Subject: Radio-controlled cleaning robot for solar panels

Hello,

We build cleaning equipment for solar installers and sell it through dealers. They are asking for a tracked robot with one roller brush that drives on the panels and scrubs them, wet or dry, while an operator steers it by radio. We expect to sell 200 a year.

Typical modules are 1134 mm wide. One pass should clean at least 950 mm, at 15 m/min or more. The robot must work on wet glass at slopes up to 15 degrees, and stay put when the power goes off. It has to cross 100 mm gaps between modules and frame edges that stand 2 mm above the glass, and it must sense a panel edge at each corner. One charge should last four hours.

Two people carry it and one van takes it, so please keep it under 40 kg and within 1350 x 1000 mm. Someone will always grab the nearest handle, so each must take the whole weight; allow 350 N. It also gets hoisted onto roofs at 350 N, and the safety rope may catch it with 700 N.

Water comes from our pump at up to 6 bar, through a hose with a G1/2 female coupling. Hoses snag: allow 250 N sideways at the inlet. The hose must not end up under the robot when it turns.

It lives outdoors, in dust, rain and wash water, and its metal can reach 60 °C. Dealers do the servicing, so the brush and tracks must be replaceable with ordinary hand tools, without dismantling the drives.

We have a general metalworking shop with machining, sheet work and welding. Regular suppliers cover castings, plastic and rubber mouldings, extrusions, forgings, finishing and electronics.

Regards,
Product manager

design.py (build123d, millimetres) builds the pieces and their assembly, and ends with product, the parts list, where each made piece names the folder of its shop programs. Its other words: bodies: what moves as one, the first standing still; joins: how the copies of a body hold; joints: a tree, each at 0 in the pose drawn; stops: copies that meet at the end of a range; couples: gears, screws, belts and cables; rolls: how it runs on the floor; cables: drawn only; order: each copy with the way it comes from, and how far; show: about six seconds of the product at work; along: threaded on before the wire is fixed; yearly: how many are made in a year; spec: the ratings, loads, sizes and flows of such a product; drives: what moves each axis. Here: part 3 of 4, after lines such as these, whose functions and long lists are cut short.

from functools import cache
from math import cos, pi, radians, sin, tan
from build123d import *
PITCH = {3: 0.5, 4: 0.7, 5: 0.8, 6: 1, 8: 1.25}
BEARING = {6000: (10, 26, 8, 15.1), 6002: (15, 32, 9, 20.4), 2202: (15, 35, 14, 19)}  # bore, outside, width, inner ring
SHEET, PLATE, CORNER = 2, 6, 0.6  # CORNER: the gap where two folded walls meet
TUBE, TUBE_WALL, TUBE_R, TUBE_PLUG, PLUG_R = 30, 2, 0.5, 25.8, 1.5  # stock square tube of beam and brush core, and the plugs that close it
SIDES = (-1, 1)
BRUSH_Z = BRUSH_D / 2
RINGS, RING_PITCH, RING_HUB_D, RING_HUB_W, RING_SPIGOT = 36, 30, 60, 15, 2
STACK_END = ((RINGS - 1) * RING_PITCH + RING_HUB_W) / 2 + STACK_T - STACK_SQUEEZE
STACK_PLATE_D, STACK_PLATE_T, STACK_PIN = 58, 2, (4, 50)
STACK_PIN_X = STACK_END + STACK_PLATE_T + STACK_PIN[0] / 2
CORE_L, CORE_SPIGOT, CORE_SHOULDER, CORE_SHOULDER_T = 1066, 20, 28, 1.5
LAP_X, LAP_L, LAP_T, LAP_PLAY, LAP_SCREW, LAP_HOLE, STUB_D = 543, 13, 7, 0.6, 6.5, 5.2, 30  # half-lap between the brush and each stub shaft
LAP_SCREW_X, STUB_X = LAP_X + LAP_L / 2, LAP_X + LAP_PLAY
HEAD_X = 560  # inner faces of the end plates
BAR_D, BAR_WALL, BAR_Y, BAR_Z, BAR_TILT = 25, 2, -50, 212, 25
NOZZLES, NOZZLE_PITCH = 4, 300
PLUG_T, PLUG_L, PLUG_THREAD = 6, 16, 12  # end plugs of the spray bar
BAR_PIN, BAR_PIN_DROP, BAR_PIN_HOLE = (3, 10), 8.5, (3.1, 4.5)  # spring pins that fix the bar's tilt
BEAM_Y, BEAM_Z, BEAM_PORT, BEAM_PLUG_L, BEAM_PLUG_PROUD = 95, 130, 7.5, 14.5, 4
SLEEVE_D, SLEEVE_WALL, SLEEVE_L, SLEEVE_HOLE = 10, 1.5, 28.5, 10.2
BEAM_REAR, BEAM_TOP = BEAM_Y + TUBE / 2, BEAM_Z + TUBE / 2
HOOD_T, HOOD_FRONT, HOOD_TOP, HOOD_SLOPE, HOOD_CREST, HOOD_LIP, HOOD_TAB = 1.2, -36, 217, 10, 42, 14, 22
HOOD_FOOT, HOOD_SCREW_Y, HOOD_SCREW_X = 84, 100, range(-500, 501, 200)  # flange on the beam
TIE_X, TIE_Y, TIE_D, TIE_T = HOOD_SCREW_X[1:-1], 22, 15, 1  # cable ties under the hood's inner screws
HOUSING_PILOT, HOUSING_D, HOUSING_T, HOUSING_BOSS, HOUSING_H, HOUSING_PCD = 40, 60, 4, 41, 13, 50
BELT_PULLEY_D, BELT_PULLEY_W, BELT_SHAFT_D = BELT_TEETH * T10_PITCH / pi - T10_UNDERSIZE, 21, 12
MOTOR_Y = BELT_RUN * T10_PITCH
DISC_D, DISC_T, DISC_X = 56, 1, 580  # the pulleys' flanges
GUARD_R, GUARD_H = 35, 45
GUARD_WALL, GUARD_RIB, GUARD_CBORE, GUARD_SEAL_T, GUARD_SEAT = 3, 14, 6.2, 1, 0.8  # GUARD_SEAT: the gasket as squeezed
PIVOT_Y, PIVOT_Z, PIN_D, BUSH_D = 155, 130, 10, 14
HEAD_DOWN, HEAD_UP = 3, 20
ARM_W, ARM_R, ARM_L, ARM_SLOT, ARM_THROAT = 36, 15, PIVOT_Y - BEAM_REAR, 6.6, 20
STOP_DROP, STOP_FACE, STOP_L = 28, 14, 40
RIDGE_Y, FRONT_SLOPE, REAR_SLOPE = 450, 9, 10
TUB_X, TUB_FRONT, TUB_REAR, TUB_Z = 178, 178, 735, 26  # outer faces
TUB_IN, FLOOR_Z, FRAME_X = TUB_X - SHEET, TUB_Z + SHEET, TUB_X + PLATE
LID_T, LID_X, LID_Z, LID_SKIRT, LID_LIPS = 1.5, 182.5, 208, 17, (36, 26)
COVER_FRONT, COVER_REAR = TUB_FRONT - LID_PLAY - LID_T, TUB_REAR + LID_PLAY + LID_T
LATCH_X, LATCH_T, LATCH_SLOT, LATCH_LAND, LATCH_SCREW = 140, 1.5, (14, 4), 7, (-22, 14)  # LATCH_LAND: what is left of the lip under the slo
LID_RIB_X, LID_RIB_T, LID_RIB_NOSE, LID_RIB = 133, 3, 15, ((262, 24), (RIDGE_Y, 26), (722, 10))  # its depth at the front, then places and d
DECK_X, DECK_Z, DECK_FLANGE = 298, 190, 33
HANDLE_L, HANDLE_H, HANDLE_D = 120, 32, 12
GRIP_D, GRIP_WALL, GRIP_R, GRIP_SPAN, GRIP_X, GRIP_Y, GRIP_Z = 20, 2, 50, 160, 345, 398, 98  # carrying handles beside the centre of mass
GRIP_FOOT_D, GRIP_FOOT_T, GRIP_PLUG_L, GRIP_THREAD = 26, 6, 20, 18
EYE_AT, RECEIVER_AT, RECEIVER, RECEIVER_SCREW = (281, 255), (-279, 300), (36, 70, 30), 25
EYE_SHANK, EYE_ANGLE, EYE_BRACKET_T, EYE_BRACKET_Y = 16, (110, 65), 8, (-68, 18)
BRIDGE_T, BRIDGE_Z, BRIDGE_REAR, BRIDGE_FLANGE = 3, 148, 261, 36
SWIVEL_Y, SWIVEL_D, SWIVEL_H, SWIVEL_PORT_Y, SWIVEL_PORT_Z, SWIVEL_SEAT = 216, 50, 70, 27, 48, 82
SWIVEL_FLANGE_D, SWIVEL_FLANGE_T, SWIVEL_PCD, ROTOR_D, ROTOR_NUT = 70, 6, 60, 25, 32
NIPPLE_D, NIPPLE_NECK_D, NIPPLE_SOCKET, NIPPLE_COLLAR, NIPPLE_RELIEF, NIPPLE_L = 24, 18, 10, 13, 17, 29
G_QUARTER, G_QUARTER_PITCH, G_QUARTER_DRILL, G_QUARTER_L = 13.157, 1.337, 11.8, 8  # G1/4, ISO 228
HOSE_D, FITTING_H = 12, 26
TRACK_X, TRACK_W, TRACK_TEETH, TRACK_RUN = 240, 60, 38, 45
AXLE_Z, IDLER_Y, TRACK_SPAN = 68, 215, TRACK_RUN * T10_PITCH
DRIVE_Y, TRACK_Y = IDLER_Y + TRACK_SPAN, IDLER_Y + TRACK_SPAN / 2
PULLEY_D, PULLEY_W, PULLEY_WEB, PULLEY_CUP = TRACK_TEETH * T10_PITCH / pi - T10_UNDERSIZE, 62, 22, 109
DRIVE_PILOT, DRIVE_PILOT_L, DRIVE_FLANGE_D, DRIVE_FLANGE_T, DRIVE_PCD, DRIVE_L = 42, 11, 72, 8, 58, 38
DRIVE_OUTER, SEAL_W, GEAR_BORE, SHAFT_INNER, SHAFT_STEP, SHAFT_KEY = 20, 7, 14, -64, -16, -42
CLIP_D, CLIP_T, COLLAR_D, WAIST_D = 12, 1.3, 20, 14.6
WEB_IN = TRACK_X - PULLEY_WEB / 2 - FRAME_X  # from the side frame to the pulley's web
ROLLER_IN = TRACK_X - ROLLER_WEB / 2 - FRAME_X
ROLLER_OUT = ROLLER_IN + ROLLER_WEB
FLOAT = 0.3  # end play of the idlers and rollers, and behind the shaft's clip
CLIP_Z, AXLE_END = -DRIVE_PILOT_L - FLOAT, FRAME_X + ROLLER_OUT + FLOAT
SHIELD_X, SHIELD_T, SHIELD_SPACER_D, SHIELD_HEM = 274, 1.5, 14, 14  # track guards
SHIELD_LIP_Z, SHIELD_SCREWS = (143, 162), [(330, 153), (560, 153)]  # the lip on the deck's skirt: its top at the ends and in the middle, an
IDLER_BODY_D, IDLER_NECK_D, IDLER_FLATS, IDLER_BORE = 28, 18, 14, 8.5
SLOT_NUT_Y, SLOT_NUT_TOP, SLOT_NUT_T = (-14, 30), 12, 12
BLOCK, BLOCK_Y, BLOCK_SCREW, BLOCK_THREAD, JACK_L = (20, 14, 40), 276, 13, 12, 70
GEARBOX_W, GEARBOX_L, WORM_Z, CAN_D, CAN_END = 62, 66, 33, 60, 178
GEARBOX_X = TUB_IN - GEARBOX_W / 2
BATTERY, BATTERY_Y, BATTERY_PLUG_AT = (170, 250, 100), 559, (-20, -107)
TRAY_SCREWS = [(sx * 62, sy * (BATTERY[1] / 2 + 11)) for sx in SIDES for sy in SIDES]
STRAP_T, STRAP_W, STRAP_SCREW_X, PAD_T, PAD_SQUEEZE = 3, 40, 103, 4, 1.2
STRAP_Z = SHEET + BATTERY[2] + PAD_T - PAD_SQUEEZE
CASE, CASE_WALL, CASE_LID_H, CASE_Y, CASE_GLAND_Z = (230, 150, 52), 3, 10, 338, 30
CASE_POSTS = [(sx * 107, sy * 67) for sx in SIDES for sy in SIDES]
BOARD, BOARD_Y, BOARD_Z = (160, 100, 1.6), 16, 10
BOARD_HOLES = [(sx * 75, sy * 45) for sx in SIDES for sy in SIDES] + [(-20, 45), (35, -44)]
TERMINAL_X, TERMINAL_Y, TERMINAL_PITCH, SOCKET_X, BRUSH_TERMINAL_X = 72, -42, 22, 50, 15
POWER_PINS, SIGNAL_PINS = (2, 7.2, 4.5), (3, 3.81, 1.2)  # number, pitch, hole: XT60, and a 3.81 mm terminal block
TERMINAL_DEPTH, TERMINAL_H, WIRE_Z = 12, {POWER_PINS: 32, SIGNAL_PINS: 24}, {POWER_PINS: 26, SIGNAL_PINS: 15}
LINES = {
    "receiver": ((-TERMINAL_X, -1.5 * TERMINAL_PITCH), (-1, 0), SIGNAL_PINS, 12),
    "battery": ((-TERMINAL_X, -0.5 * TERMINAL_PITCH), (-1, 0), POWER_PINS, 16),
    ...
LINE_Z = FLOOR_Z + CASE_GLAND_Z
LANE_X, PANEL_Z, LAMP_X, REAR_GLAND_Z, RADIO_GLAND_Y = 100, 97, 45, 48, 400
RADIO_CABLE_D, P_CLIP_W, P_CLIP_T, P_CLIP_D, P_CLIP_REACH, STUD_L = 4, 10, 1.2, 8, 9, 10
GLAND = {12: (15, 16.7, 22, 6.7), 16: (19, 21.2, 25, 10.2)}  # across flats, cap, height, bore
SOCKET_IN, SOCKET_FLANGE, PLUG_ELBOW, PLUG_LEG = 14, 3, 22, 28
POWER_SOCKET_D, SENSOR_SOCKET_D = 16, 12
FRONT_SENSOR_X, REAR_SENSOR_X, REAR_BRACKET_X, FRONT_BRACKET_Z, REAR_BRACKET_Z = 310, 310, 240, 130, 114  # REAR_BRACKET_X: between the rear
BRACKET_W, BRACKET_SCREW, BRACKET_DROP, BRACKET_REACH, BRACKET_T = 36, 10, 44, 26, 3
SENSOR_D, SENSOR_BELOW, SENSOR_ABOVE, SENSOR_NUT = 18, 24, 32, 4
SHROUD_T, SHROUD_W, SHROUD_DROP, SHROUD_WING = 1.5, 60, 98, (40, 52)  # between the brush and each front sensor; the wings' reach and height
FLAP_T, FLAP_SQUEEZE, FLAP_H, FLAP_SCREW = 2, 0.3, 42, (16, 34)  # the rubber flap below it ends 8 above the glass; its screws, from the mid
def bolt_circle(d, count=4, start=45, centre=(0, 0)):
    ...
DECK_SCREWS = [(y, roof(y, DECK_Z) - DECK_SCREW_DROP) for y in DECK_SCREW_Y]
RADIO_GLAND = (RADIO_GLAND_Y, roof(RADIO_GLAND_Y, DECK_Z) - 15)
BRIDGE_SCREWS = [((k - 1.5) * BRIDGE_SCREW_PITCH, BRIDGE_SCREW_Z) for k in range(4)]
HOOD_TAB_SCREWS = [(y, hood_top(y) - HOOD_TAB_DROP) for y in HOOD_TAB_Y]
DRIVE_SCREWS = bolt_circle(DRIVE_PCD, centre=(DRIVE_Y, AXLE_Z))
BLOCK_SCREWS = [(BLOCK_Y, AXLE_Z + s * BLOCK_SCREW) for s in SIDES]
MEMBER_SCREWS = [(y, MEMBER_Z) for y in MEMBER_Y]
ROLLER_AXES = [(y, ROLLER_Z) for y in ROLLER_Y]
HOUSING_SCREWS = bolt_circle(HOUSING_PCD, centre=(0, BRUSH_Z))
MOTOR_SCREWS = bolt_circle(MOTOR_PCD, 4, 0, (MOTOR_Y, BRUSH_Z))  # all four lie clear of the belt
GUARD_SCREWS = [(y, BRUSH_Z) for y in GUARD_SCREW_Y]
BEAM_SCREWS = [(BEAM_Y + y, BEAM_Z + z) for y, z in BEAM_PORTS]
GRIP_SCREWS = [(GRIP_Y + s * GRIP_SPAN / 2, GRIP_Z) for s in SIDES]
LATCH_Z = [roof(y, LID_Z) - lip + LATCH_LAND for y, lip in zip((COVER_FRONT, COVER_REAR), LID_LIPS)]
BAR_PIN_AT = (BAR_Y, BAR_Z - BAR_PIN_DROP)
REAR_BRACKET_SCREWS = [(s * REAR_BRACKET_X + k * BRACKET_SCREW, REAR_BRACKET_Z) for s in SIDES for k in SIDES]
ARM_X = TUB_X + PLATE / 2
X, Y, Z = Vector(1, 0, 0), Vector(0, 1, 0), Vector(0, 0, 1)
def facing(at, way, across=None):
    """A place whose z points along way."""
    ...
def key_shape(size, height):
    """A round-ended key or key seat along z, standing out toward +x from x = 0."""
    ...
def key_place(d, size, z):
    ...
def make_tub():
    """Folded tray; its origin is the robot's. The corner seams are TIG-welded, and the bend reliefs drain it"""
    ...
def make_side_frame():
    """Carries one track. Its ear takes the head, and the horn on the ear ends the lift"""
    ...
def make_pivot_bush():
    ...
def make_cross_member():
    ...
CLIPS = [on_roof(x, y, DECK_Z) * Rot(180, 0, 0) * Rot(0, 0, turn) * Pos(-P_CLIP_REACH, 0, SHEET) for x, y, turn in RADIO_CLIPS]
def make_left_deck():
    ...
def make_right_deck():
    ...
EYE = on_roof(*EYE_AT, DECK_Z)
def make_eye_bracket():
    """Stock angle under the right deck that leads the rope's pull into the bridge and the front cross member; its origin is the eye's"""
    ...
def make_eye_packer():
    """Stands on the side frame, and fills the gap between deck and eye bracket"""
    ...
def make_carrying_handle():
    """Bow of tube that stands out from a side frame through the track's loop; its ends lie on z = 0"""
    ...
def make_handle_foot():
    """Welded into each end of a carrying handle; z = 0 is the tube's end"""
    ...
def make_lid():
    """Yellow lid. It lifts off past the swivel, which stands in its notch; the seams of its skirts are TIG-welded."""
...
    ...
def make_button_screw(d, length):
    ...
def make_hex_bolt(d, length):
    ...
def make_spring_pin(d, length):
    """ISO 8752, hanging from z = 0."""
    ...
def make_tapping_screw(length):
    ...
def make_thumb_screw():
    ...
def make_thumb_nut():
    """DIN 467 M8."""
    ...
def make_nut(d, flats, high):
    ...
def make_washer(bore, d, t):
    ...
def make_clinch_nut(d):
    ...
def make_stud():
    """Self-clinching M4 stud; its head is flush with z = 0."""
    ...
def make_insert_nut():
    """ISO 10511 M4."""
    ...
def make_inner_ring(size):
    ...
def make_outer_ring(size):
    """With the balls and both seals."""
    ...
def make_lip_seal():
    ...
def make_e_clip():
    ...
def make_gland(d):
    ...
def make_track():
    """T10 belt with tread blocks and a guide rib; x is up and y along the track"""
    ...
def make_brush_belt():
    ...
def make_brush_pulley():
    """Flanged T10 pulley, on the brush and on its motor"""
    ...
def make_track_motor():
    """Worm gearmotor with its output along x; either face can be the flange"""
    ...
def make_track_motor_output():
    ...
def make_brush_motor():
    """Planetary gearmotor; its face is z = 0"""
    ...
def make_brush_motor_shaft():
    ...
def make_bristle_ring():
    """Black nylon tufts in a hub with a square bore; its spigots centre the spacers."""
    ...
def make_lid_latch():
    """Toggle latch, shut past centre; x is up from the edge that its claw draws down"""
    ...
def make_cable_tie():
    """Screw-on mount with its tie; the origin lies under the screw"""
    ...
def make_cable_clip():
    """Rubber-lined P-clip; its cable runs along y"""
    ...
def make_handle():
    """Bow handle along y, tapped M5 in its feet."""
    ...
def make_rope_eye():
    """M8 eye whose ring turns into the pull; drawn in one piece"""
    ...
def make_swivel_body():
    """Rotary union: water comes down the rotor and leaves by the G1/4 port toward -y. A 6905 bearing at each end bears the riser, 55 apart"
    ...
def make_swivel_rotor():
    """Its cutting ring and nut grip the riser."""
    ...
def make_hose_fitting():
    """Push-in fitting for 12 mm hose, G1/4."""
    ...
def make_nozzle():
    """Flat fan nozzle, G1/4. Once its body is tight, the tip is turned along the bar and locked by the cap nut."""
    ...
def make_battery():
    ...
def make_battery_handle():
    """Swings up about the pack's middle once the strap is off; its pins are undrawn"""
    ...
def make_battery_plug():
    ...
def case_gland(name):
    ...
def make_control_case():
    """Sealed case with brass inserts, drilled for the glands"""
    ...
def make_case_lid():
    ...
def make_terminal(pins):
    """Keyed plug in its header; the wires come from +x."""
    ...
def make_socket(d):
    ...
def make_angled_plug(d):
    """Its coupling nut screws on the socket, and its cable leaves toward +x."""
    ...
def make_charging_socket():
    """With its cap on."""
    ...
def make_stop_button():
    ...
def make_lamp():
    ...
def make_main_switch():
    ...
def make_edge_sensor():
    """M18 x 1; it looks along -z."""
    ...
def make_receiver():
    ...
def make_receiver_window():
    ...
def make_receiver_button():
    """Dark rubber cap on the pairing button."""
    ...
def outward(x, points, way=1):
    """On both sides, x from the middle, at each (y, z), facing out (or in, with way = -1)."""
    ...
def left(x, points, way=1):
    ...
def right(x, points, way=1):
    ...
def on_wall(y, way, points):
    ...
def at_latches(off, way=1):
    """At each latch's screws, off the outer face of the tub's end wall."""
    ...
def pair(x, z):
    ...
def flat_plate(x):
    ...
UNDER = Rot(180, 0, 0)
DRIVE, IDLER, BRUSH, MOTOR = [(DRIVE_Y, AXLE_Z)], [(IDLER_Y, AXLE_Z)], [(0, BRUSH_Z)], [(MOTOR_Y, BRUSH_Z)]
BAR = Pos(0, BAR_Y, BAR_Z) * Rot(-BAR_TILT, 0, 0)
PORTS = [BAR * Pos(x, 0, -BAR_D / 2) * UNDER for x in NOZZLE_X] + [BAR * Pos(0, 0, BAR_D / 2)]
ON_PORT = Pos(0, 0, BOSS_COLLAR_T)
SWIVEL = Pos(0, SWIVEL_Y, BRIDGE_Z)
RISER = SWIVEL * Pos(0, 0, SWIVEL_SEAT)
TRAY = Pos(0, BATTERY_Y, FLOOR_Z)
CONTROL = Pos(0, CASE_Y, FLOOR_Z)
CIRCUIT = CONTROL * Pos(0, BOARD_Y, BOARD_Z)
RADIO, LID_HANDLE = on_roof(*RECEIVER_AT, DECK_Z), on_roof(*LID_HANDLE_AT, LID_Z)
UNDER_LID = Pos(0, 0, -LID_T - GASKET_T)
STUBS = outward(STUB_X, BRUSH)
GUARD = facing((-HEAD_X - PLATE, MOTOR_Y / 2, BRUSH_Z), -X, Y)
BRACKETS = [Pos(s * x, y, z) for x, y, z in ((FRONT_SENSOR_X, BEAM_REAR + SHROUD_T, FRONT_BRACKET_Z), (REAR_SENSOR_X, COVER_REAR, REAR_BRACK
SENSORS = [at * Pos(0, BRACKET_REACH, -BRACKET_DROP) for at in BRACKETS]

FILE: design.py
SHROUDS = [at * Pos(0, -SHROUD_T, 0) for at in BRACKETS[:2]]
FLAP_SCREWS = [(at.position.X + x, FRONT_BRACKET_Z + z) for at in SHROUDS for x, z in FLAP_HOLES]
SOCKETS = [(x, LINE_Z) for x in (-SOCKET_X, 0, SOCKET_X)]
JACK_X, JACK_HEAD = FRAME_X + BLOCK[0] / 2, IDLER_Y + IDLER_BODY_D / 2 + JACK_L
STOP_TIP = PIVOT_Y - (STOP_FACE + (STOP_DROP + 2.4) * sin(radians(HEAD_DOWN))) / cos(radians(HEAD_DOWN))
END_WALLS = ((TUB_FRONT, -1), (TUB_REAR, 1))
HOOD_SCREWS = {x: Pos(x, HOOD_SCREW_Y, BEAM_TOP + HOOD_T) for x in HOOD_SCREW_X}
SLEEVE_END = BEAM_REAR - TUBE_WALL - SLEEVE_L
CASE_GLANDS = {d: [CONTROL * case_gland(name) for name in LINES if LINES[name][3] == d] for d in GLAND}
WIDTH_6002, WIDTH_6000 = BEARING[6002][2], BEARING[6000][2]


def bearing_pairs(first, second, points):
    return [facing((s * x, y, z), X * s) for s in SIDES for y, z in points for x in (first, second)]


DRIVE_BEARINGS = bearing_pairs(FRAME_X - DRIVE_PILOT_L, FRAME_X + DRIVE_OUTER, DRIVE)
IDLER_BEARINGS = bearing_pairs(FRAME_X + WEB_IN, FRAME_X + WEB_IN + PULLEY_WEB - WIDTH_6002, IDLER)
ROLLER_BEARINGS = bearing_pairs(FRAME_X + ROLLER_IN, FRAME_X + ROLLER_OUT - WIDTH_6000, ROLLER_AXES)
WEB_OUT = TRACK_X + PULLEY_WEB / 2
DISC_OUT = DISC_X + DISC_T + BELT_PULLEY_W

AT = {
    "Tub": [Location()],
    "Side frame": [flat_plate(-FRAME_X), flat_plate(TUB_X)],
    "Pivot bush": outward(TUB_X, [(PIVOT_Y, PIVOT_Z)]),
    "Cross member": [facing((0, y, z), X) for y, z in MEMBER_SCREWS],
    "Frame screw": left(FRAME_X, MEMBER_SCREWS) + right(FRAME_X, MEMBER_SCREWS[1:]),
    "Long frame screw": right(FRAME_X + EYE_BRACKET_T, MEMBER_SCREWS[:1]),
    "Carrying handle": outward(FRAME_X + GRIP_FOOT_T, [(GRIP_Y, GRIP_Z)]),
    "Handle foot": outward(FRAME_X + GRIP_FOOT_T, GRIP_SCREWS, -1),
    "Foot washer": outward(TUB_IN, GRIP_SCREWS, -1),
    "Foot screw": outward(TUB_IN - 1.6, GRIP_SCREWS, -1),
    "Roller axle": outward(FRAME_X, ROLLER_AXES),
    "Axle washer": outward(TUB_IN, ROLLER_AXES, -1),
    "Axle screw": outward(TUB_IN - 1.6, ROLLER_AXES, -1),
    "Road roller": outward(TRACK_X, ROLLER_AXES),
    "Roller bearing inner": ROLLER_BEARINGS,
    "Roller bearing outer": ROLLER_BEARINGS,
    "Guard spacer": outward(AXLE_END, ROLLER_AXES),
    "Left track guard": [flat_plate(-SHIELD_X)],
    "Right track guard": [flat_plate(SHIELD_X)],
    "Nose plate": [Pos(s * TRACK_X, 0, 0) for s in SIDES],
    "Tail plate": [Pos(s * TRACK_X, 0, 0) for s in SIDES],
    "Roller screw": outward(SHIELD_X + SHIELD_T, ROLLER_AXES),
    "Skirt screw": outward(DECK_X + SHIELD_T, SHIELD_SCREWS),
    "Skirt nut": outward(DECK_X - SHEET, SHIELD_SCREWS, -1),
    "Idler axle": outward(FRAME_X, IDLER),
    "Slot nut": [flat_plate(x) * Pos(*IDLER[0]) for x in (-TUB_IN, TUB_IN - SLOT_NUT_T)],
    "Idler": outward(TRACK_X, IDLER),
    "Idler bearing inner": IDLER_BEARINGS,
    "Idler bearing outer": IDLER_BEARINGS,
    "Idler washer": outward(WEB_OUT + FLOAT, IDLER),
    "Idler screw": outward(WEB_OUT + FLOAT + 2, IDLER),
    "Tension block": outward(FRAME_X, [(BLOCK_Y, AXLE_Z)]),
    "Block screw": outward(TUB_IN, BLOCK_SCREWS, -1),
    "Jack screw": on_wall(JACK_HEAD, 1, pair(JACK_X, AXLE_Z)),
    "Jack nut": on_wall(BLOCK_Y + BLOCK[1] / 2, 1, pair(JACK_X, AXLE_Z)),
    "Track motor": [Pos(s * GEARBOX_X, DRIVE_Y, AXLE_Z) for s in SIDES],
    "Track motor output": outward(GEARBOX_X, DRIVE),
    "Drive housing": outward(FRAME_X, DRIVE),
    "Drive screw": outward(FRAME_X + DRIVE_FLANGE_T, DRIVE_SCREWS),
    "Drive bearing inner": DRIVE_BEARINGS,
    "Drive bearing outer": DRIVE_BEARINGS,
    "Lip seal": outward(FRAME_X + DRIVE_L - SEAL_W, DRIVE),
    "Drive shaft": outward(FRAME_X, DRIVE),
    "Shaft clip": outward(FRAME_X + CLIP_Z - CLIP_T, DRIVE),
    "Drive key": [at * key_place(d, 5, z) for at in outward(FRAME_X, DRIVE) for d, z in DRIVE_KEYS],
    "Drive pulley": outward(TRACK_X, DRIVE),
    "Pulley washer": outward(WEB_OUT, DRIVE),
    "Pulley screw": outward(WEB_OUT + 2, DRIVE),
    "Track": outward(TRACK_X, [(TRACK_Y, AXLE_Z)]),
    "Left deck": [Location()],
    "Right deck": [Location()],
    "Deck nut": outward(TUB_X + SHEET, DECK_SCREWS[2:]),
    "Deck screw": outward(TUB_IN, DECK_SCREWS[2:], -1),
    "Bridge": [Location()],
    "Bulkhead": [Location()],
    "Bridge seal": [Location()],

    "Bridge screw": left(TUB_X + SHEET, DECK_SCREWS[:2]) + on_wall(TUB_FRONT, -1, BRIDGE_SCREWS),
    "Long bridge screw": right(FRAME_X + EYE_BRACKET_T, DECK_SCREWS[:2]),
    "Bridge nut": [*[SWIVEL * Pos(x, y, -BRIDGE_T) * UNDER for x, y in bolt_circle(SWIVEL_PCD)], *outward(TUB_IN - BRIDGE_T, DECK_SCREWS[:2], -1),
                   *on_wall(TUB_FRONT + SHEET + BRIDGE_T, 1, BRIDGE_SCREWS)],
    "Swivel body": [SWIVEL],
    "Swivel rotor": [SWIVEL],
    "Swivel screw": [SWIVEL * Pos(x, y, SWIVEL_FLANGE_T) for x, y in bolt_circle(SWIVEL_PCD)],
    "Riser": [RISER],
    "Hose nipple": [RISER * facing(RISER_TIP - RISER_WAY * NIPPLE_SOCKET, RISER_WAY, Y)],
    "Hose fitting": [SWIVEL * facing((0, -SWIVEL_PORT_Y, SWIVEL_PORT_Z), -Y), PORTS[-1] * ON_PORT],
    "Lid": [Location()],
    "Lid rib": [flat_plate(LID_RIB_X)],
    "Front gasket": [Pos(0, RIDGE_Y, LID_Z) * Rot(FRONT_SLOPE, 0, 0) * Rot(0, 0, 180) * UNDER_LID],
    "Rear gasket": [Pos(0, RIDGE_Y, LID_Z) * Rot(-REAR_SLOPE, 0, 0) * UNDER_LID],
    "Lid latch": [at for (y, s), z in zip(END_WALLS, LATCH_Z) for at in on_wall(y, s, pair(LATCH_X, z))],
    "Latch nut": at_latches(-SHEET, -1),
    "Latch screw": at_latches(LATCH_T),
    "Handle": [LID_HANDLE],
    "Handle washer": [LID_HANDLE * UNDER * Pos(0, s * HANDLE_L / 2, LID_T + LID_RIB_T) for s in SIDES],
    "Handle screw": [LID_HANDLE * UNDER * Pos(0, s * HANDLE_L / 2, LID_T + LID_RIB_T + 1.2) for s in SIDES],
    "Rope eye": [EYE],
    "Eye bracket": [EYE],
    "Eye packer": [flat_plate(TUB_X + SHEET)],
    "Eye nut": [EYE * Pos(0, 0, -SHEET - EYE_BRACKET_T) * UNDER],
    "Receiver": [RADIO],
    "Receiver window": [RADIO],
    "Receiver button": [RADIO],
    "Receiver screw": [RADIO * Pos(0, s * RECEIVER_SCREW, -SHEET) * UNDER for s in SIDES],
    "Clip stud": [at * Pos(0, 0, -SHEET) for at in CLIPS],
    "Cable clip": CLIPS,
    "Clip nut": [at * Pos(0, 0, P_CLIP_T) for at in CLIPS],
    "Battery tray": [TRAY],
    "Tray nut": [*[TRAY * Pos(x, y, SHEET) for x, y in TRAY_SCREWS], *[TRAY * Pos(s * STRAP_SCREW_X, 0, STRAP_Z - SHEET) * UNDER for s in SIDES]],
    "Tray screw": [TRAY * Pos(x, y, -SHEET) * UNDER for x, y in TRAY_SCREWS],
    "Battery": [TRAY * Pos(0, 0, SHEET)],
    "Battery handle": [TRAY * Pos(0, 0, SHEET + BATTERY[2])],
    "Battery plug": [TRAY * Pos(*BATTERY_PLUG_AT, SHEET + BATTERY[2])],
    "Battery strap": [TRAY * Pos(0, 0, STRAP_Z)],
    "Battery pad": [TRAY * Pos(0, 0, STRAP_Z - PAD_T)],
    "Strap screw": [TRAY * Pos(s * STRAP_SCREW_X, 0, STRAP_Z + STRAP_T) for s in SIDES],
    "Control case": [CONTROL],
    "Case screw": [CONTROL * Pos(x, y, -SHEET) * UNDER for x, y in CASE_POSTS],
    "Case lid": [CONTROL * Pos(0, 0, CASE[2] + CASE_LID_H) * UNDER],
    "Case lid screw": [CONTROL * Pos(x, y, CASE[2] + CASE_LID_H) for x, y in CASE_POSTS],
    "Controller board": [CIRCUIT],
    "Board screw": [CIRCUIT * Pos(x, y, BOARD[2]) for x, y in BOARD_HOLES],
    "Power terminal": [CIRCUIT * terminal_place(name) for name in LINES if LINES[name][2] == POWER_PINS],
    "Signal terminal": [CIRCUIT * terminal_place(name) for name in LINES if LINES[name][2] == SIGNAL_PINS],
    "Small gland": CASE_GLANDS[12],
    "Large gland": CASE_GLANDS[16],
    "Small gland nut": [at * Pos(0, 0, -CASE_WALL) * UNDER for at in CASE_GLANDS[12]],
    "Large gland nut": [at * Pos(0, 0, -CASE_WALL) * UNDER for at in CASE_GLANDS[16]],
    "Wall gland": [*on_wall(TUB_REAR, 1, pair(LANE_X, REAR_GLAND_Z)), facing((-TUB_X - SHEET, *RADIO_GLAND), -X, Y)],
    "Gland nut": [*on_wall(TUB_REAR - SHEET, -1, pair(LANE_X, REAR_GLAND_Z)), facing((-TUB_IN, *RADIO_GLAND), X, Y)],
    "Head socket": on_wall(TUB_FRONT, -1, SOCKETS[1:2]),
    "Socket nut": on_wall(TUB_FRONT + SHEET, 1, SOCKETS[1:2]),
    "Head plug": on_wall(TUB_FRONT - SOCKET_FLANGE, -1, SOCKETS[1:2]),
    "Left sensor socket": on_wall(TUB_FRONT, -1, SOCKETS[:1]),
    "Left sensor plug": on_wall(TUB_FRONT - SOCKET_FLANGE, -1, SOCKETS[:1]),
    "Right sensor socket": on_wall(TUB_FRONT, -1, SOCKETS[2:]),
    "Right sensor plug": on_wall(TUB_FRONT - SOCKET_FLANGE, -1, SOCKETS[2:]),
    "Sensor socket nut": on_wall(TUB_FRONT + SHEET, 1, SOCKETS[::2]),
    "Main switch": on_wall(TUB_REAR, 1, [(-LANE_X, PANEL_Z)]),
    "Stop button": on_wall(TUB_REAR, 1, [(LANE_X, PANEL_Z)]),
    "Lamp": on_wall(TUB_REAR, 1, [(LAMP_X, PANEL_Z)]),
    "Charging socket": on_wall(TUB_REAR, 1, [(-LAMP_X, PANEL_Z)]),
    "Panel nut": on_wall(TUB_REAR, 1, [(-LANE_X, PANEL_Z)]) + on_wall(TUB_REAR - SHEET, -1, [(LANE_X, PANEL_Z), *pair(LAMP_X, PANEL_Z)]),
    "Sensor bracket": BRACKETS[:2],
    "Left rear bracket": BRACKETS[2:3],
    "Right rear bracket": BRACKETS[3:],
    "Sensor shroud": SHROUDS,
    "Shroud flap": [at * Rot(90, 0, 0) for at in SHROUDS],
    "Flap nut": on_wall(BEAM_REAR + SHROUD_T, 1, FLAP_SCREWS),
    "Flap washer": on_wall(BEAM_REAR - FLAP_T + FLAP_SQUEEZE, -1, FLAP_SCREWS),
    "Flap screw": on_wall(BEAM_REAR - FLAP_T + FLAP_SQUEEZE - 1, -1, FLAP_SCREWS),
    "Front bracket screw": on_wall(BEAM_REAR + SHROUD_T + BRACKET_T, 1, [(x, FRONT_BRACKET_Z) for x in BEAM_SENSOR_X]),
    "Rear bracket screw": on_wall(COVER_REAR + BRACKET_T, 1, REAR_BRACKET_SCREWS),
    "Bracket nut": on_wall(COVER_REAR - SHEET, -1, REAR_BRACKET_SCREWS),
    "Edge sensor": SENSORS,
    "Upper sensor nut": [at * Pos(0, 0, BRACKET_T) for at in SENSORS],
    "Lower sensor nut": [at * UNDER for at in SENSORS],
    "Head arm": [Pos(s * ARM_X, PIVOT_Y, PIVOT_Z) for s in SIDES],
    "Quick pin": outward(ARM_X - ARM_W / 2, [(PIVOT_Y, PIVOT_Z)], -1),
    "Pin nut": outward(ARM_X + ARM_W / 2, [(PIVOT_Y, PIVOT_Z)]),
    "Stop screw": on_wall(STOP_TIP - STOP_L, -1, pair(ARM_X, PIVOT_Z - STOP_DROP)),
    "Stop nut": on_wall(BEAM_REAR, -1, pair(ARM_X, PIVOT_Z - STOP_DROP)),
    "Head beam": [Pos(0, BEAM_Y, BEAM_Z)],
    "Beam plug": [facing((s * HEAD_X, BEAM_Y, BEAM_Z), X * s, across) for s, across in zip(SIDES, (Z, Y))],
    "Beam sleeve": on_wall(SLEEVE_END + SLEEVE_L / 2, -1, [(x, BEAM_Z) for x in BEAM_BOLT_X]),
    "Arm screw": on_wall(SLEEVE_END, -1, [(x, BEAM_Z) for x in BEAM_BOLT_X]),
    "Hood": [Location()],
    "Hood screw": [at * Pos(0, 0, TIE_T * (x in TIE_X)) for x, at in HOOD_SCREWS.items()],
    "Cable tie": [HOOD_SCREWS[x] for x in TIE_X],
    "Tab nut": outward(HEAD_X - HOOD_T, HOOD_TAB_SCREWS, -1),
    "Tab screw": outward(HEAD_X + PLATE, HOOD_TAB_SCREWS),
    "Left end plate": [flat_plate(-HEAD_X - PLATE)],
    "Right end plate": [flat_plate(HEAD_X)],
    "Beam screw": outward(HEAD_X + PLATE, BEAM_SCREWS),
    "Spray bar": [BAR],
    "Bar plug": outward(HEAD_X - PLUG_T, [(BAR_Y, BAR_Z)]),
    "Bar screw": outward(HEAD_X + PLATE, [(BAR_Y, BAR_Z)]),
    "Bar pin": outward(HEAD_X + PLATE, [BAR_PIN_AT]),
    "Port boss": PORTS,
    "Nozzle": [at * ON_PORT for at in PORTS[:NOZZLES]],
    "Brush core": [facing((0, 0, BRUSH_Z), X)],
    "Core end": outward(CORE_L / 2, BRUSH),
    "Bristle ring": [facing(((k - (RINGS - 1) / 2) * RING_PITCH, 0, BRUSH_Z), X) for k in range(RINGS)],
    "Ring spacer": [facing(((k - (RINGS - 2) / 2) * RING_PITCH, 0, BRUSH_Z), X) for k in range(RINGS - 1)],
    "Stack washer": outward(STACK_END, BRUSH, -1),
    "Stack plate": outward(STACK_END, BRUSH),
    "Stack pin": on_wall(-STACK_PIN[1] / 2, -1, pair(STACK_PIN_X, BRUSH_Z)),
    "Drive stub": STUBS[:1],
    "Idle stub": STUBS[1:],
    "Stub screw": [facing((s * LAP_SCREW_X, k * LAP_SCREW, BRUSH_Z - LAP_T), -Z) for s in SIDES for k in SIDES],
    "Brush bearing inner": outward(HEAD_X + 1, BRUSH),
    "Brush bearing outer": outward(HEAD_X + 1, BRUSH),
    "Bearing housing": left(HEAD_X + PLATE, BRUSH),
    "Bearing cap": right(HEAD_X + PLATE, BRUSH),
    "Housing screw": outward(HEAD_X + PLATE + HOUSING_T, HOUSING_SCREWS),
    "Brush motor": left(HEAD_X, MOTOR),
    "Brush motor shaft": left(HEAD_X, MOTOR),
    "Motor screw": left(HEAD_X + PLATE, MOTOR_SCREWS),  # a spanner reaches them behind the pulley
    "Brush key": [at * key_place(BELT_SHAFT_D, 4, 0) for at in left(BRUSH_KEY_X, BRUSH + MOTOR)],
    "Brush pulley": left(BRUSH_KEY_X, BRUSH + MOTOR),
    "Flange washer": left(DISC_OUT + DISC_T, BRUSH + MOTOR),
    "Flange screw": left(DISC_OUT + DISC_T + 1.2, BRUSH + MOTOR),  # the keys carry the torque, both ways
    "Brush belt": left(BRUSH_KEY_X, [(MOTOR_Y / 2, BRUSH_Z)]),
    "Guard gasket": [GUARD],
    "Belt guard": [GUARD * Pos(0, 0, GUARD_SEAT)],
    "Guard screw": left(HEAD_X + PLATE + GUARD_SEAT + GUARD_H - GUARD_CBORE, GUARD_SCREWS),
}


def placed(name, piece):
    return [at * piece for at in AT[name]]


if __name__ == "__main__":
    assembly = Compound(children=[
        *placed("Tub", make_tub()),  # Tub
        *placed("Side frame", make_side_frame()),  # Side frame
        *placed("Pivot bush", make_pivot_bush()),  # Pivot bush
        *placed("Cross member", make_cross_member()),  # Cross member
        *placed("Frame screw", make_cap_screw(6, 20)),  # Frame screw
        *placed("Long frame screw", make_cap_screw(6, 30)),  # Long frame screw
        *placed("Carrying handle", make_carrying_handle()),  # Carrying handle
        *placed("Handle foot", make_handle_foot()),  # Handle foot
        *placed("Foot washer", make_washer(8.4, 16, 1.6)),  # Foot washer
        *placed("Foot screw", make_cap_screw(8, 25)),  # Foot screw
        *placed("Roller axle", make_roller_axle()),  # Roller axle
        *placed("Axle washer", make_washer(8.4, 16, 1.6)),  # Axle washer
        *placed("Axle screw", make_cap_screw(8, 20)),  # Axle screw
        *placed("Road roller", make_road_roller()),  # Road roller
        *placed("Roller bearing inner", make_inner_ring(6000)),  # Roller bearing inner
        *placed("Roller bearing outer", make_outer_ring(6000)),  # Roller bearing outer
        *placed("Guard spacer", make_guard_spacer()),  # Guard spacer
        *placed("Left track guard", make_left_track_guard()),  # Left track guard
        *placed("Right track guard", make_right_track_guard()),  # Right track guard
        *placed("Nose plate", make_nose_plate()),  # Nose plate
        *placed("Tail plate", make_tail_plate()),  # Tail plate
        *placed("Skirt screw", make_button_screw(5, 8)),  # Skirt screw
        *placed("Skirt nut", make_clinch_nut(5)),  # Skirt nut
        *placed("Roller screw", make_button_screw(5, 35)),  # Roller screw
        *placed("Idler axle", make_idler_axle()),  # Idler axle
        *placed("Slot nut", make_slot_nut()),  # Slot nut
        *placed("Idler", make_idler()),  # Idler
        *placed("Idler bearing inner", make_inner_ring(6002)),  # Idler bearing inner
        *placed("Idler bearing outer", make_outer_ring(6002)),  # Idler bearing outer
        *placed("Idler washer", make_washer(8.4, 24, 2)),  # Idler washer
        *placed("Idler screw", make_cap_screw(8, 90)),  # Idler screw
        *placed("Tension block", make_tension_block()),  # Tension block
        *placed("Block screw", make_cap_screw(5, 16)),  # Block screw
        *placed("Jack screw", make_hex_bolt(6, JACK_L)),  # Jack screw
        *placed("Jack nut", make_nut(6, 10, 5.2)),  # Jack nut
        *placed("Track motor", make_track_motor()),  # Track motor
        *placed("Track motor output", make_track_motor_output()),  # Track motor output
        *placed("Drive housing", make_drive_housing()),  # Drive housing
        *placed("Drive screw", make_cap_screw(5, 25)),  # Drive screw
        *placed("Drive bearing inner", make_inner_ring(6002)),  # Drive bearing inner
        *placed("Drive bearing outer", make_outer_ring(6002)),  # Drive bearing outer
        *placed("Lip seal", make_lip_seal()),  # Lip seal
        *placed("Drive shaft", make_drive_shaft()),  # Drive shaft
        *placed("Shaft clip", make_e_clip()),  # Shaft clip
        *placed("Drive key", key_shape(5, 5)),  # Drive key
        *placed("Drive pulley", make_drive_pulley()),  # Drive pulley
        *placed("Pulley washer", make_washer(6.6, 22, 2)),  # Pulley washer
        *placed("Pulley screw", make_button_screw(6, 12)),  # Pulley screw
        *placed("Track", make_track()),  # Track
        *placed("Left deck", make_left_deck()),  # Left deck
        *placed("Right deck", make_right_deck()),  # Right deck
        *placed("Deck nut", make_clinch_nut(5)),  # Deck nut
        *placed("Deck screw", make_button_screw(5, 8)),  # Deck screw
        *placed("Bridge", make_bridge()),  # Bridge
        *placed("Bulkhead", make_bulkhead()),  # Bulkhead
        *placed("Bridge seal", make_bridge_seal()),  # Bridge seal
        *placed("Bridge screw", make_button_screw(5, 12)),  # Bridge screw
        *placed("Long bridge screw", make_button_screw(5, 25)),  # Long bridge screw
        *placed("Bridge nut", make_clinch_nut(5)),  # Bridge nut
        *placed("Swivel body", make_swivel_body()),  # Swivel body
        *placed("Swivel rotor", make_swivel_rotor()),  # Swivel rotor
        *placed("Swivel screw", make_cap_screw(5, 12)),  # Swivel screw
        *placed("Riser", make_riser()),  # Riser
        *placed("Hose nipple", make_hose_nipple()),  # Hose nipple
        *placed("Hose fitting", make_hose_fitting()),  # Hose fitting
        *placed("Lid", make_lid()),  # Lid
        *placed("Lid rib", make_lid_rib()),  # Lid rib
        *placed("Front gasket", make_front_gasket()),  # Front gasket
        *placed("Rear gasket", make_rear_gasket()),  # Rear gasket
        *placed("Lid latch", make_lid_latch()),  # Lid latch
        *placed("Latch nut", make_clinch_nut(4)),  # Latch nut
        *placed("Latch screw", make_button_screw(4, 8)),  # Latch screw
        *placed("Handle", make_handle()),  # Handle
        *placed("Handle washer", make_washer(5.3, 15, 1.2)),  # Handle washer
        *placed("Handle screw", make_button_screw(5, 16)),  # Handle screw
        *placed("Rope eye", make_rope_eye()),  # Rope eye
        *placed("Eye bracket", make_eye_bracket()),  # Eye bracket
        *placed("Eye packer", make_eye_packer()),  # Eye packer
        *placed("Eye nut", make_clinch_nut(8)),  # Eye nut
        *placed("Receiver", make_receiver()),  # Receiver
        *placed("Receiver window", make_receiver_window()),  # Receiver window
        *placed("Receiver button", make_receiver_button()),  # Receiver button
        *placed("Receiver screw", make_button_screw(4, 8)),  # Receiver screw
        *placed("Clip stud", make_stud()),  # Clip stud
        *placed("Cable clip", make_cable_clip()),  # Cable clip
        *placed("Clip nut", make_insert_nut()),  # Clip nut
        *placed("Battery tray", make_battery_tray()),  # Battery tray
        *placed("Tray nut", make_clinch_nut(5)),  # Tray nut
        *placed("Tray screw", make_button_screw(5, 8)),  # Tray screw
        *placed("Battery", make_battery()),  # Battery
        *placed("Battery handle", make_battery_handle()),  # Battery handle
        *placed("Battery plug", make_battery_plug()),  # Battery plug
        *placed("Battery strap", make_battery_strap()),  # Battery strap
        *placed("Battery pad", make_battery_pad()),  # Battery pad
        *placed("Strap screw", make_thumb_screw()),  # Strap screw
        *placed("Control case", make_control_case()),  # Control case
        *placed("Case screw", make_button_screw(4, 10)),  # Case screw
        *placed("Case lid", make_case_lid()),  # Case lid
        *placed("Case lid screw", make_cap_screw(4, 20)),  # Case lid screw
        *placed("Controller board", make_controller_board()),  # Controller board
        *placed("Board screw", make_cap_screw(3, 8)),  # Board screw
        *placed("Power terminal", make_terminal(POWER_PINS)),  # Power terminal
        *placed("Signal terminal", make_terminal(SIGNAL_PINS)),  # Signal terminal
        *placed("Small gland", make_gland(12)),  # Small gland
        *placed("Large gland", make_gland(16)),  # Large gland
        *placed("Small gland nut", make_nut(12, 15, 3)),  # Small gland nut
        *placed("Large gland nut", make_nut(16, 19, 4)),  # Large gland nut
        *placed("Wall gland", make_gland(12)),  # Wall gland
        *placed("Gland nut", make_nut(12, 15, 3)),  # Gland nut
        *placed("Head socket", make_socket(POWER_SOCKET_D)),  # Head socket
        *placed("Socket nut", make_nut(16, 19, 4)),  # Socket nut
        *placed("Head plug", make_angled_plug(POWER_SOCKET_D)),  # Head plug
        *placed("Left sensor socket", make_socket(SENSOR_SOCKET_D)),  # Left sensor socket
        *placed("Left sensor plug", make_angled_plug(SENSOR_SOCKET_D)),  # Left sensor plug
        *placed("Right sensor socket", make_socket(SENSOR_SOCKET_D)),  # Right sensor socket
        *placed("Right sensor plug", make_angled_plug(SENSOR_SOCKET_D)),  # Right sensor plug
        *placed("Sensor socket nut", make_nut(12, 15, 3)),  # Sensor socket nut
        *placed("Main switch", make_main_switch()),  # Main switch
        *placed("Stop button", make_stop_button()),  # Stop button
        *placed("Lamp", make_lamp()),  # Lamp
        *placed("Charging socket", make_charging_socket()),  # Charging socket
        *placed("Panel nut", make_nut(22, 26, 4)),  # Panel nut
        *placed("Sensor bracket", make_sensor_bracket()),  # Sensor bracket
        *placed("Left rear bracket", make_left_rear_bracket()),  # Left rear bracket
        *placed("Right rear bracket", make_right_rear_bracket()),  # Right rear bracket
        *placed("Sensor shroud", make_sensor_shroud()),  # Sensor shroud
        *placed("Shroud flap", make_shroud_flap()),  # Shroud flap
        *placed("Flap nut", make_clinch_nut(4)),  # Flap nut
        *placed("Flap washer", make_washer(4.3, 12, 1)),  # Flap washer
        *placed("Flap screw", make_button_screw(4, 8)),  # Flap screw
        *placed("Front bracket screw", make_tapping_screw(13)),  # Front bracket screw
        *placed("Rear bracket screw", make_button_screw(4, 8)),  # Rear bracket screw
        *placed("Bracket nut", make_clinch_nut(4)),  # Bracket nut
        *placed("Edge sensor", make_edge_sensor()),  # Edge sensor
        *placed("Upper sensor nut", make_nut(SENSOR_D, 24, SENSOR_NUT)),  # Upper sensor nut
        *placed("Lower sensor nut", make_nut(SENSOR_D, 24, SENSOR_NUT)),  # Lower sensor nut
        *placed("Head arm", make_head_arm()),  # Head arm
        *placed("Quick pin", make_quick_pin()),  # Quick pin
        *placed("Pin nut", make_thumb_nut()),  # Pin nut
        *placed("Stop screw", make_hex_bolt(6, STOP_L)),  # Stop screw
        *placed("Stop nut", make_nut(6, 10, 5.2)),  # Stop nut
        *placed("Head beam", make_head_beam()),  # Head beam
        *placed("Beam plug", make_beam_plug()),  # Beam plug
        *placed("Beam sleeve", make_beam_sleeve()),  # Beam sleeve
        *placed("Arm screw", make_cap_screw(6, 40)),  # Arm screw
        *placed("Hood", make_hood()),  # Hood
        *placed("Hood screw", make_tapping_screw(9.5)),  # Hood screw
        *placed("Cable tie", make_cable_tie()),  # Cable tie
        *placed("Tab nut", make_clinch_nut(4)),  # Tab nut
        *placed("Tab screw", make_button_screw(4, 10)),  # Tab screw
        *placed("Left end plate", make_left_end_plate()),  # Left end plate
        *placed("Right end plate", make_right_end_plate()),  # Right end plate
        *placed("Beam screw", make_button_screw(5, 20)),  # Beam screw
        *placed("Spray bar", make_spray_bar()),  # Spray bar
        *placed("Bar plug", make_bar_plug()),  # Bar plug
        *placed("Bar screw", make_button_screw(6, 16)),  # Bar screw
        *placed("Bar pin", make_spring_pin(*BAR_PIN)),  # Bar pin
        *placed("Port boss", make_port_boss()),  # Port boss
        *placed("Nozzle", make_nozzle()),  # Nozzle
        *placed("Brush core", make_brush_core()),  # Brush core
        *placed("Core end", make_core_end()),  # Core end
        *placed("Bristle ring", make_bristle_ring()),  # Bristle ring
        *placed("Ring spacer", make_ring_spacer()),  # Ring spacer
        *placed("Stack washer", make_stack_washer()),  # Stack washer
        *placed("Stack plate", make_stack_plate()),  # Stack plate
        *placed("Stack pin", make_spring_pin(*STACK_PIN)),  # Stack pin
        *placed("Drive stub", make_drive_stub()),  # Drive stub
        *placed("Idle stub", make_idle_stub()),  # Idle stub
        *placed("Stub screw", make_cap_screw(5, 16)),  # Stub screw
        *placed("Brush bearing inner", make_inner_ring(2202)),  # Brush bearing inner
        *placed("Brush bearing outer", make_outer_ring(2202)),  # Brush bearing outer
        *placed("Bearing housing", make_bearing_housing()),  # Bearing housing
        *placed("Bearing cap", make_bearing_cap()),  # Bearing cap
        *placed("Housing screw", make_cap_screw(4, 10)),  # Housing screw
        *placed("Brush motor", make_brush_motor()),  # Brush motor
        *placed("Brush motor shaft", make_brush_motor_shaft()),  # Brush motor shaft
        *placed("Motor screw", make_hex_bolt(5, 16)),  # Motor screw
        *placed("Brush key", key_shape(4, 4)),  # Brush key
        *placed("Brush pulley", make_brush_pulley()),  # Brush pulley
        *placed("Flange washer", make_washer(5.3, 15, 1.2)),  # Flange washer
        *placed("Flange screw", make_button_screw(5, 12)),  # Flange screw
        *placed("Brush belt", make_brush_belt()),  # Brush belt
        *placed("Guard gasket", make_guard_gasket()),  # Guard gasket
        *placed("Belt guard", make_belt_guard()),  # Belt guard
        *placed("Guard screw", make_cap_screw(5, 45)),  # Guard screw
    ])


# ---------------------------------------------------------------- product
AL_SHEET, AL_BAR, AL_PROFILE, AL_BENT = "aluminium 5052-H32", "aluminium 6061-T6", "aluminium 6063-T6", "aluminium 6061-T4"
STAINLESS, ACETAL, STEEL = "stainless steel 303", "acetal (POM)", "stainless steel"
TRACK_MOTOR = "worm gear motor 24 V 120 W, 60:1, self-locking, hollow shaft 14, IP65, with thermal switch"
BRUSH_MOTOR = "planetary gear motor 24 V 150 W, 12:1, IP65"
UNION = "rotary union for water, 10 bar, anodised housing and stainless rotor, with O-rings and two sealed ball bearings, 90 N m of tilt"
BRUSH_BEARING = "self-aligning ball bearing 2202-2RS, stainless, 15 x 35 x 14"
PACK = "lithium battery pack 24 V 40 Ah, IP65, with protection board, thermistor, socket and folding handle"
RADIO_UNIT = "radio receiver 2.4 GHz, 5 V, IP65, with antenna window"


def made(folder, material, finish="aluminium"):
    return {"folder": folder, "material": material, "finish": finish}


def standard(name):
    return {"bought": name, "finish": STEEL}


def thread(male, d, start, run, pitch=None):
    return {"male": male, "d": d, "pitch": pitch or PITCH[d], "from": Vector(start), "to": Vector(start) + run}

def unit(name, finish, grams, *threads):
    return {"bought": name, "finish": finish, "grams": grams, "threads": list(threads)}


def steel(name, *threads):
    return {"bought": name, "finish": STEEL, "material": "stainless steel 304", "threads": list(threads)}


def lock_nut(d, pitch, high):
    return steel(f"lock nut M{d} x {pitch}", thread(False, d, (0, 0, 0), Z * high, pitch))


def socket(name, d, grams):
    return unit(name, "black plastic", grams, thread(True, d, (0, 0, 0), -Z * SOCKET_IN, 1.5), thread(True, d, (0, 0, SOCKET_FLANGE), Z * 10, 1))


def plug(name, d, grams):
    return unit(name, "black plastic", grams, thread(False, d, (0, 0, 0), Z * 10.5, 1))


def copies(*names):
    return [f"{name}-{k + 1}" for name in names for k in range(len(AT[name]))]


def share(k, count, *names):
    """The k-th of count equal shares of each piece's copies."""
    return [copy for name in names for n in [len(AT[name]) // count] for copy in copies(name)[k * n:(k + 1) * n]]


def way_of(copy):
    """The way that a copy's own z points."""
    name, _, number = copy.rpartition("-")
    return AT[name][int(number) - 1].z_axis.direction


def inside(copy, z):
    """A point on a copy's own axis."""
    name, _, number = copy.rpartition("-")
    return (AT[name][int(number) - 1] * Pos(0, 0, z)).position


def put(what, way=None, travel=60):
    return {"put": what} if way is None else {"put": what, "from": way, "travel": travel}


def each(what, travel=40, *first):
    """Screws, nuts and the like come in along their own axes, after first moves into a closed room; those that point one way share a step."""
    ways = {}
    for copy in what:
        ways.setdefault(tuple(round(v, 5) for v in way_of(copy)), []).append(copy)
    return [{"put": same, "path": [Vector(way) * travel, *first]} if first else put(same, way, travel) for way, same in ways.items()]


def group(name, steps, *path):
    """Built on the bench, then brought in; path leads from its place outward."""
    return [{"group": name, "steps": steps}, {"put": [f"@{name}"], "path": path}]


def joined(how, firsts, seconds):
    """Joins each of firsts to its share of seconds."""
    return [[a, seconds[k * len(seconds) // len(firsts)], how] for k, a in enumerate(firsts)]


def bearing(kind, k):
    return [f"{kind} bearing inner-{k}", f"{kind} bearing outer-{k}"]


def drive_steps(k):
    """One side's handle, axles and drive; k is 0 on the left and 1 on the right."""
    out, n, hand = X * SIDES[k], k + 1, HANDS[k]
    here = lambda *names: share(k, 2, *names)
    # No press force passes through balls: the outboard bearing goes on the shaft by its inner ring and into the housing by its outer, the inboard one by both at once
    shaft = group(f"{hand} shaft", [put(here("Drive shaft")), put(bearing("Drive", 2 * n), -out, 100)], out * 120)
    cartridge = [put(here("Drive housing")), *shaft, put(bearing("Drive", 2 * n - 1), -out, 70), put(here("Lip seal"), out, 50), put(here("Shaft clip"), -Z, 40), put(here("Drive key"), Z, 40)]
    return [*group(f"{hand} handle", [put(here("Carrying handle")), *each(here("Handle foot"))], out * 60), *each(here("Foot washer")), *each(here("Foot screw")),
            put(here("Roller axle"), out), *each(here("Axle washer")), *each(here("Axle screw")),
            *group(f"{hand} tensioner", [put(here("Tension block")), *each(here("Jack nut")), *each(here("Jack screw"), 80)], out * 120), *each(here("Block screw"), 20, FROM_ABOVE),
            put(here("Track motor", "Track motor output"), Z, 200), *group(f"{hand} drive", cartridge, out * 160), *each(here("Drive screw")),
            put(here("Idler axle"), out), {"put": here("Slot nut"), "path": [-out * 20, Y * 70, FROM_ABOVE]}]


def track_steps(k):
    """One side's wheels, track and guard. They go on and come off from the side, with the deck in place and the head fully lifted or off."""
    out, n, hand = X * SIDES[k], k + 1, HANDS[k]
    here = lambda *names: share(k, 2, *names)
    steps = [*group(f"{hand} idler", [put(here("Idler")), put(bearing("Idler", 2 * n - 1), -out, 40), put(bearing("Idler", 2 * n), out, 40)], out * 120),
             *each(here("Idler washer")), *each(here("Idler screw"), 110)]
    for r in range(3 * k + 1, 3 * k + 4):
        steps += group(f"roller {r}", [put([f"Road roller-{r}"]), put(bearing("Roller", 2 * r - 1), -out, 40), put(bearing("Roller", 2 * r), out, 40)], out * 80)
    # The endless track is looped round the drive pulley and slides on with it; with the idler set back, its rib lifts over idler and rollers
    return [*steps, put(here("Drive pulley"), out, 120), {"put": here("Track"), "in_place": "wound"}, *each(here("Pulley washer")), *each(here("Pulley screw")),
            *each(here("Guard spacer"), 50), *group(f"{hand} guard", [put(copies(f"{hand.title()} track guard")), put(here("Nose plate", "Tail plate"), -out)], out * 100), *each(here("Roller screw", "Skirt screw"))]


def shroud_steps(k):
    here = lambda name: share(k, 2, name)
    steps = [put(here("Sensor shroud")), *each(here("Flap nut")), *each(here("Shroud flap")), *each(here("Flap washer")), *each(here("Flap screw"))]
    return group(f"{HANDS[k]} shroud", steps, Y * 10, Z * -120)


def sensor_steps(k):
    here = lambda name: share(k, 4, name)
    steps = [put([copies("Sensor bracket", "Left rear bracket", "Right rear bracket")[k]]), *each(here("Upper sensor nut"), 60), put(here("Edge sensor"), Z, 70), *each(here("Lower sensor nut"))]
    return [*group(f"edge sensor {k + 1}", steps, Y * 60), *each(share(k % 2, 2, "Front bracket screw" if k < 2 else "Rear bracket screw"))]


def run(d, body, *points, finish="black rubber"):
    """A cable through (place, direction) points; a name between them changes the body."""
    through = []
    for point in points:
        if isinstance(point, str):
            body = point
        else:
            through.append([body, Vector(point[0]), Vector(point[1]).normalized()])
    return {"d": d, "finish": finish, "through": through}


def lead(name):
    """From a plug on the board out through its gland; the two are offset, which leaves slack to lift the plug."""
    _, (wx, wy), pins, size = LINES[name]
    way, gland = Vector(wx, wy, 0), (CONTROL * case_gland(name)).position
    start = (CIRCUIT * terminal_place(name) * Pos(TERMINAL_DEPTH / 2, 0, WIRE_Z[pins])).position
    return (start, way), (gland - way * 8, way), (gland + way * GLAND[size][2], way)


def to_head(x, across):
    """From a plug on the tub up to the beam, and through the ties on that side; across is its place in them."""
    s, y, z = (1 if x > 0 else -1), HOOD_SCREW_Y + TIE_Y + across, BEAM_TOP + HOOD_T + TIE_T + TIE_D / 2
    return [((x, TUB_FRONT - SOCKET_FLANGE - PLUG_ELBOW, LINE_Z + PLUG_LEG), Z), "head", *[((at, y, z), X * s) for at in TIE_X[::s] if at * s > 0]]


def rear_sensor_cable(k):
    s, eye = SIDES[k], SENSORS[k + 2].position + Z * (SENSOR_ABOVE - 7)
    return run(5, "chassis", *lead(f"{HANDS[k]} rear sensor"), ((s * 156, 411, 51), (0, 1, -0.3)), ((s * 128, 475, 40), (-s * 0.4, 1, 0)), ((s * LANE_X, 560, 42), Y),
               ((s * LANE_X, TUB_REAR - 12, REAR_GLAND_Z), Y), ((s * LANE_X, TUB_REAR + 22, REAR_GLAND_Z), Y), ((s * 120, 777, 52), (s, 0, 0.3)),
               ((s * 175, 768, 80), (s, -0.2, 0.55)), ((s * 232, 765, 93), X * s), (eye - X * s * 8.5, X * s))


def front_sensor_cable(k):
    s, eye = SIDES[k], SENSORS[k].position + Z * (SENSOR_ABOVE - 7)
    return run(5, "chassis", *to_head(s * SOCKET_X, 4.4), (eye + Vector(s * 33, -4, 25), -Z), (eye + X * s * 8.5, -X * s))


def track_motor_cable(k):
    s = SIDES[k]
    return run(6.5, "chassis", *lead(f"{HANDS[k]} motor"), ((s * 157, 383, 68), (0, 1, 0.3)), ((s * 150, 440, 82), (-s * 0.1, 1, 0.15)), ((s * GEARBOX_X, DRIVE_Y - CAN_END, 88), Y))


def hinge(name, on, at, axis=X, **more):
    return {"name": name, "type": "hinge", "on": on, "moves": name, "at": at, "axis": axis, **more}


HANDS, FROM_ABOVE = ("left", "right"), Z * 220
PANEL_END = TUB_REAR - 34
HOSE_ENDS = [(at * Pos(0, 0, FITTING_H - 16)).position for at in AT["Hose fitting"]]
HOSE_WAY = way_of("Hose fitting-2")
BATTERY_LEAD = AT["Battery plug"][0].position + Vector(-15, 0, 9)
THUMB_SCREW = steel("knurled thumb screw DIN 464 M5 x 8", thread(True, 5, (0, 0, 0), -Z * 8))
CASE_THREADS = [*[thread(False, 3, (x, y + BOARD_Y, BOARD_Z), -Z * 7.5) for x, y in BOARD_HOLES], *[thread(False, 4, (x, y, 0), Z * 11) for x, y in CASE_POSTS],
                *[thread(False, 4, (x, y, CASE[2]), -Z * 12) for x, y in CASE_POSTS]]
PORT_THREAD = thread(True, G_QUARTER, (0, 0, 0), -Z * G_QUARTER_L, G_QUARTER_PITCH)
IN_CLIPS = [((at * Pos(P_CLIP_REACH, 0, P_CLIP_D / 2)).position + way * k * P_CLIP_W / 2, way) for at, way in zip(CLIPS[::-1], (-X, -X, -RADIO.y_axis.direction)) for k in SIDES]
BELT_END = ("Brush key", "Brush pulley", "Flange washer", "Flange screw")
RING_STACK = ["Stack washer-1", *[copy for both in zip(copies("Bristle ring"), copies("Ring spacer") + ["Stack washer-2"]) for copy in both]]

BRUSH_STEPS = [put(copies("Brush core")), *each(copies("Core end")), *each(["Stack plate-1"]), *each(["Stack pin-1"], 60), *[put([copy], X, 2 * HEAD_X) for copy in RING_STACK],
               *each(["Stack plate-2"]), *each(["Stack pin-2"], 40, X * 30)]
BAR_STEPS = [put(copies("Spray bar")), *each(copies("Bar plug", "Port boss")), *each(copies("Nozzle")), *each(["Hose fitting-2"])]
BELT_STEPS = [put(copies("Brush pulley")), {"put": copies("Brush belt"), "in_place": "wound"}]  # looped round both pulleys, which then go on together
HEAD_STEPS = [
    put(copies("Head beam")), put(["Beam plug-1"], -X), put(["Beam plug-2"], X), *each(copies("Beam sleeve")),
    put(copies("Head arm"), Y), *each(copies("Arm screw"), 50), *each(copies("Stop nut")), *each(copies("Stop screw"), 50),
    *shroud_steps(0), *sensor_steps(0), *shroud_steps(1), *sensor_steps(1),
    *group("hood", [put(copies("Hood")), *each(copies("Tab nut"))], Z * 80), *each(copies("Cable tie")), *each(copies("Hood screw")),
    put(copies("Left end plate"), -X), put(copies("Right end plate"), X), *each(copies("Beam screw", "Tab screw")),
    *group("spray bar", BAR_STEPS, -Y * 60), *each(copies("Bar pin")), *each(copies("Bar screw")),
    *group("drive bearing", [put(copies("Drive stub")), put(bearing("Brush", 1), -X, 50), put(copies("Bearing housing"), -X, 50)], -X * 60),
    *group("idle bearing", [put(copies("Idle stub")), put(bearing("Brush", 2), X, 30), put(copies("Bearing cap"), X, 30)], X * 60), *each(copies("Housing screw")),
    *group("brush", BRUSH_STEPS, -Y * 200), *each(copies("Stub screw")),  # the brush holds the driven stub straight while the belt is tensioned
    {"put": copies("Brush motor", "Brush motor shaft"), "path": [X * 45, Y * 120]}, *each(copies("Motor screw")),
    {"put": copies("Brush key"), "path": [Z * 6, -X * 40]}, *group("belt drive", BELT_STEPS, -X * 40),
    *each(copies("Flange washer")), *each(copies("Flange screw")), *each(copies("Guard gasket")), *each(copies("Belt guard")), *each(copies("Guard screw"), 50),
]
CONTROL_STEPS = [
    put(copies("Control case")), *each(copies("Small gland", "Large gland")), *each(copies("Small gland nut", "Large gland nut"), 10, Z * 60),
    *group("board", [put(copies("Controller board")), put(copies("Power terminal", "Signal terminal"), Z)], Z * 80), *each(copies("Board screw"), 60),
    put(copies("Case lid"), Z), *each(copies("Case lid screw")),
]
LID_STEPS = [put(copies("Lid")), put(copies("Lid rib"), -Z), *each(copies("Handle")), *each(copies("Handle washer")), *each(copies("Handle screw")),
             put(copies("Front gasket"), -Z, 80), put(copies("Rear gasket"), -Z, 80)]
ORDER = [
    put(copies("Tub")), *each(copies("Latch nut")), put(copies("Cross member"), Z, 150),
    *[step for k in (0, 1) for step in group(f"{HANDS[k]} frame", [put(share(k, 2, "Side frame")), *each(share(k, 2, "Pivot bush"))], X * SIDES[k] * 60)],
    put(copies("Eye packer"), X), *group("eye bracket", [put(copies("Eye bracket")), *each(copies("Eye nut"))], X * 60), *each(copies("Frame screw", "Long frame screw")),
    *each(copies("Head socket", "Left sensor socket", "Right sensor socket")), *each(copies("Socket nut", "Sensor socket nut")),
    *each(copies("Wall gland")[:2]), *each(copies("Gland nut")[:2]),
    *drive_steps(0), *drive_steps(1),
    *group("controller", CONTROL_STEPS, FROM_ABOVE), *each(copies("Case screw"), 20),
    *group("left deck", [put(copies("Left deck")), *each(share(0, 2, "Deck nut", "Skirt nut", "Bracket nut"), 20), put(copies("Clip stud"), way_of("Receiver-1")),
                         put(copies("Receiver", "Receiver window", "Receiver button"), way_of("Receiver-1")), *each(copies("Receiver screw")), *each(["Wall gland-3"]),
                         *each(copies("Cable clip")), *each(copies("Clip nut"))], -X * 10, FROM_ABOVE), *each(["Gland nut-3"]),
    *group("right deck", [put(copies("Right deck")), *each(share(1, 2, "Deck nut", "Skirt nut", "Bracket nut"), 20)], FROM_ABOVE), *each(copies("Deck screw")),
    *group("bridge", [put(copies("Bridge")), put(copies("Bulkhead"), Z), *each(copies("Bridge nut"), 20)], Z * 80), *each(copies("Bridge screw", "Long bridge screw"), 130),
    {"put": copies("Bridge seal"), "in_place": "poured"}, *each(copies("Rope eye")),
    *track_steps(0), *track_steps(1), *sensor_steps(2), *sensor_steps(3),
    *group("tray", [put(copies("Battery tray")), *each(copies("Tray nut"))], Y * 16, FROM_ABOVE), *each(copies("Tray screw"), 20),
    {"put": copies("Main switch"), "path": [-Y * 36, FROM_ABOVE]}, *each(copies("Stop button", "Lamp", "Charging socket")), *each(["Panel nut-1"]), *each(copies("Panel nut")[1:], 36, FROM_ABOVE),
    put(copies("Swivel body", "Swivel rotor"), Z), *each(copies("Swivel screw")), *each(["Hose fitting-1"]),
    *group("riser", [put(copies("Riser")), *each(copies("Hose nipple"))], Z * 40),
    put(copies("Battery", "Battery handle"), Z, 200), *group("strap", [put(copies("Battery strap")), put(copies("Battery pad"), -Z)], Z * 100), *each(copies("Strap screw")), *each(copies("Battery plug"), 100),
    *group("lid", LID_STEPS, Z * 110, Y * 120, FROM_ABOVE), *each(copies("Lid latch")), *each(copies("Latch screw")),
    *each(copies("Head plug", "Left sensor plug", "Right sensor plug")), *group("head", HEAD_STEPS, -Y * 150), *each(copies("Quick pin"), 50, Z * 150), *each(copies("Pin nut"), 15, Z * 150),
]

# Every screw in a tapped hole goes in with medium thread locker; thumb screws and those that are set go in dry.
product = {
    "name": "Tracked solar panel cleaning robot",
    "yearly": 200,
    "pieces": {
        "Tub": made("tub", AL_SHEET),
        "Side frame": made("side_frame", AL_BAR),
        "Pivot bush": made("pivot_bush", ACETAL, "white plastic"),
        "Cross member": made("cross_member", AL_BAR),
        "Frame screw": standard("ISO4762 M6x20"),
        "Long frame screw": standard("ISO4762 M6x30"),
        "Carrying handle": made("carrying_handle", AL_BENT),
        "Handle foot": made("handle_foot", AL_BAR),
        "Foot washer": standard("ISO7089 M8"),
        "Foot screw": standard("ISO4762 M8x25"),
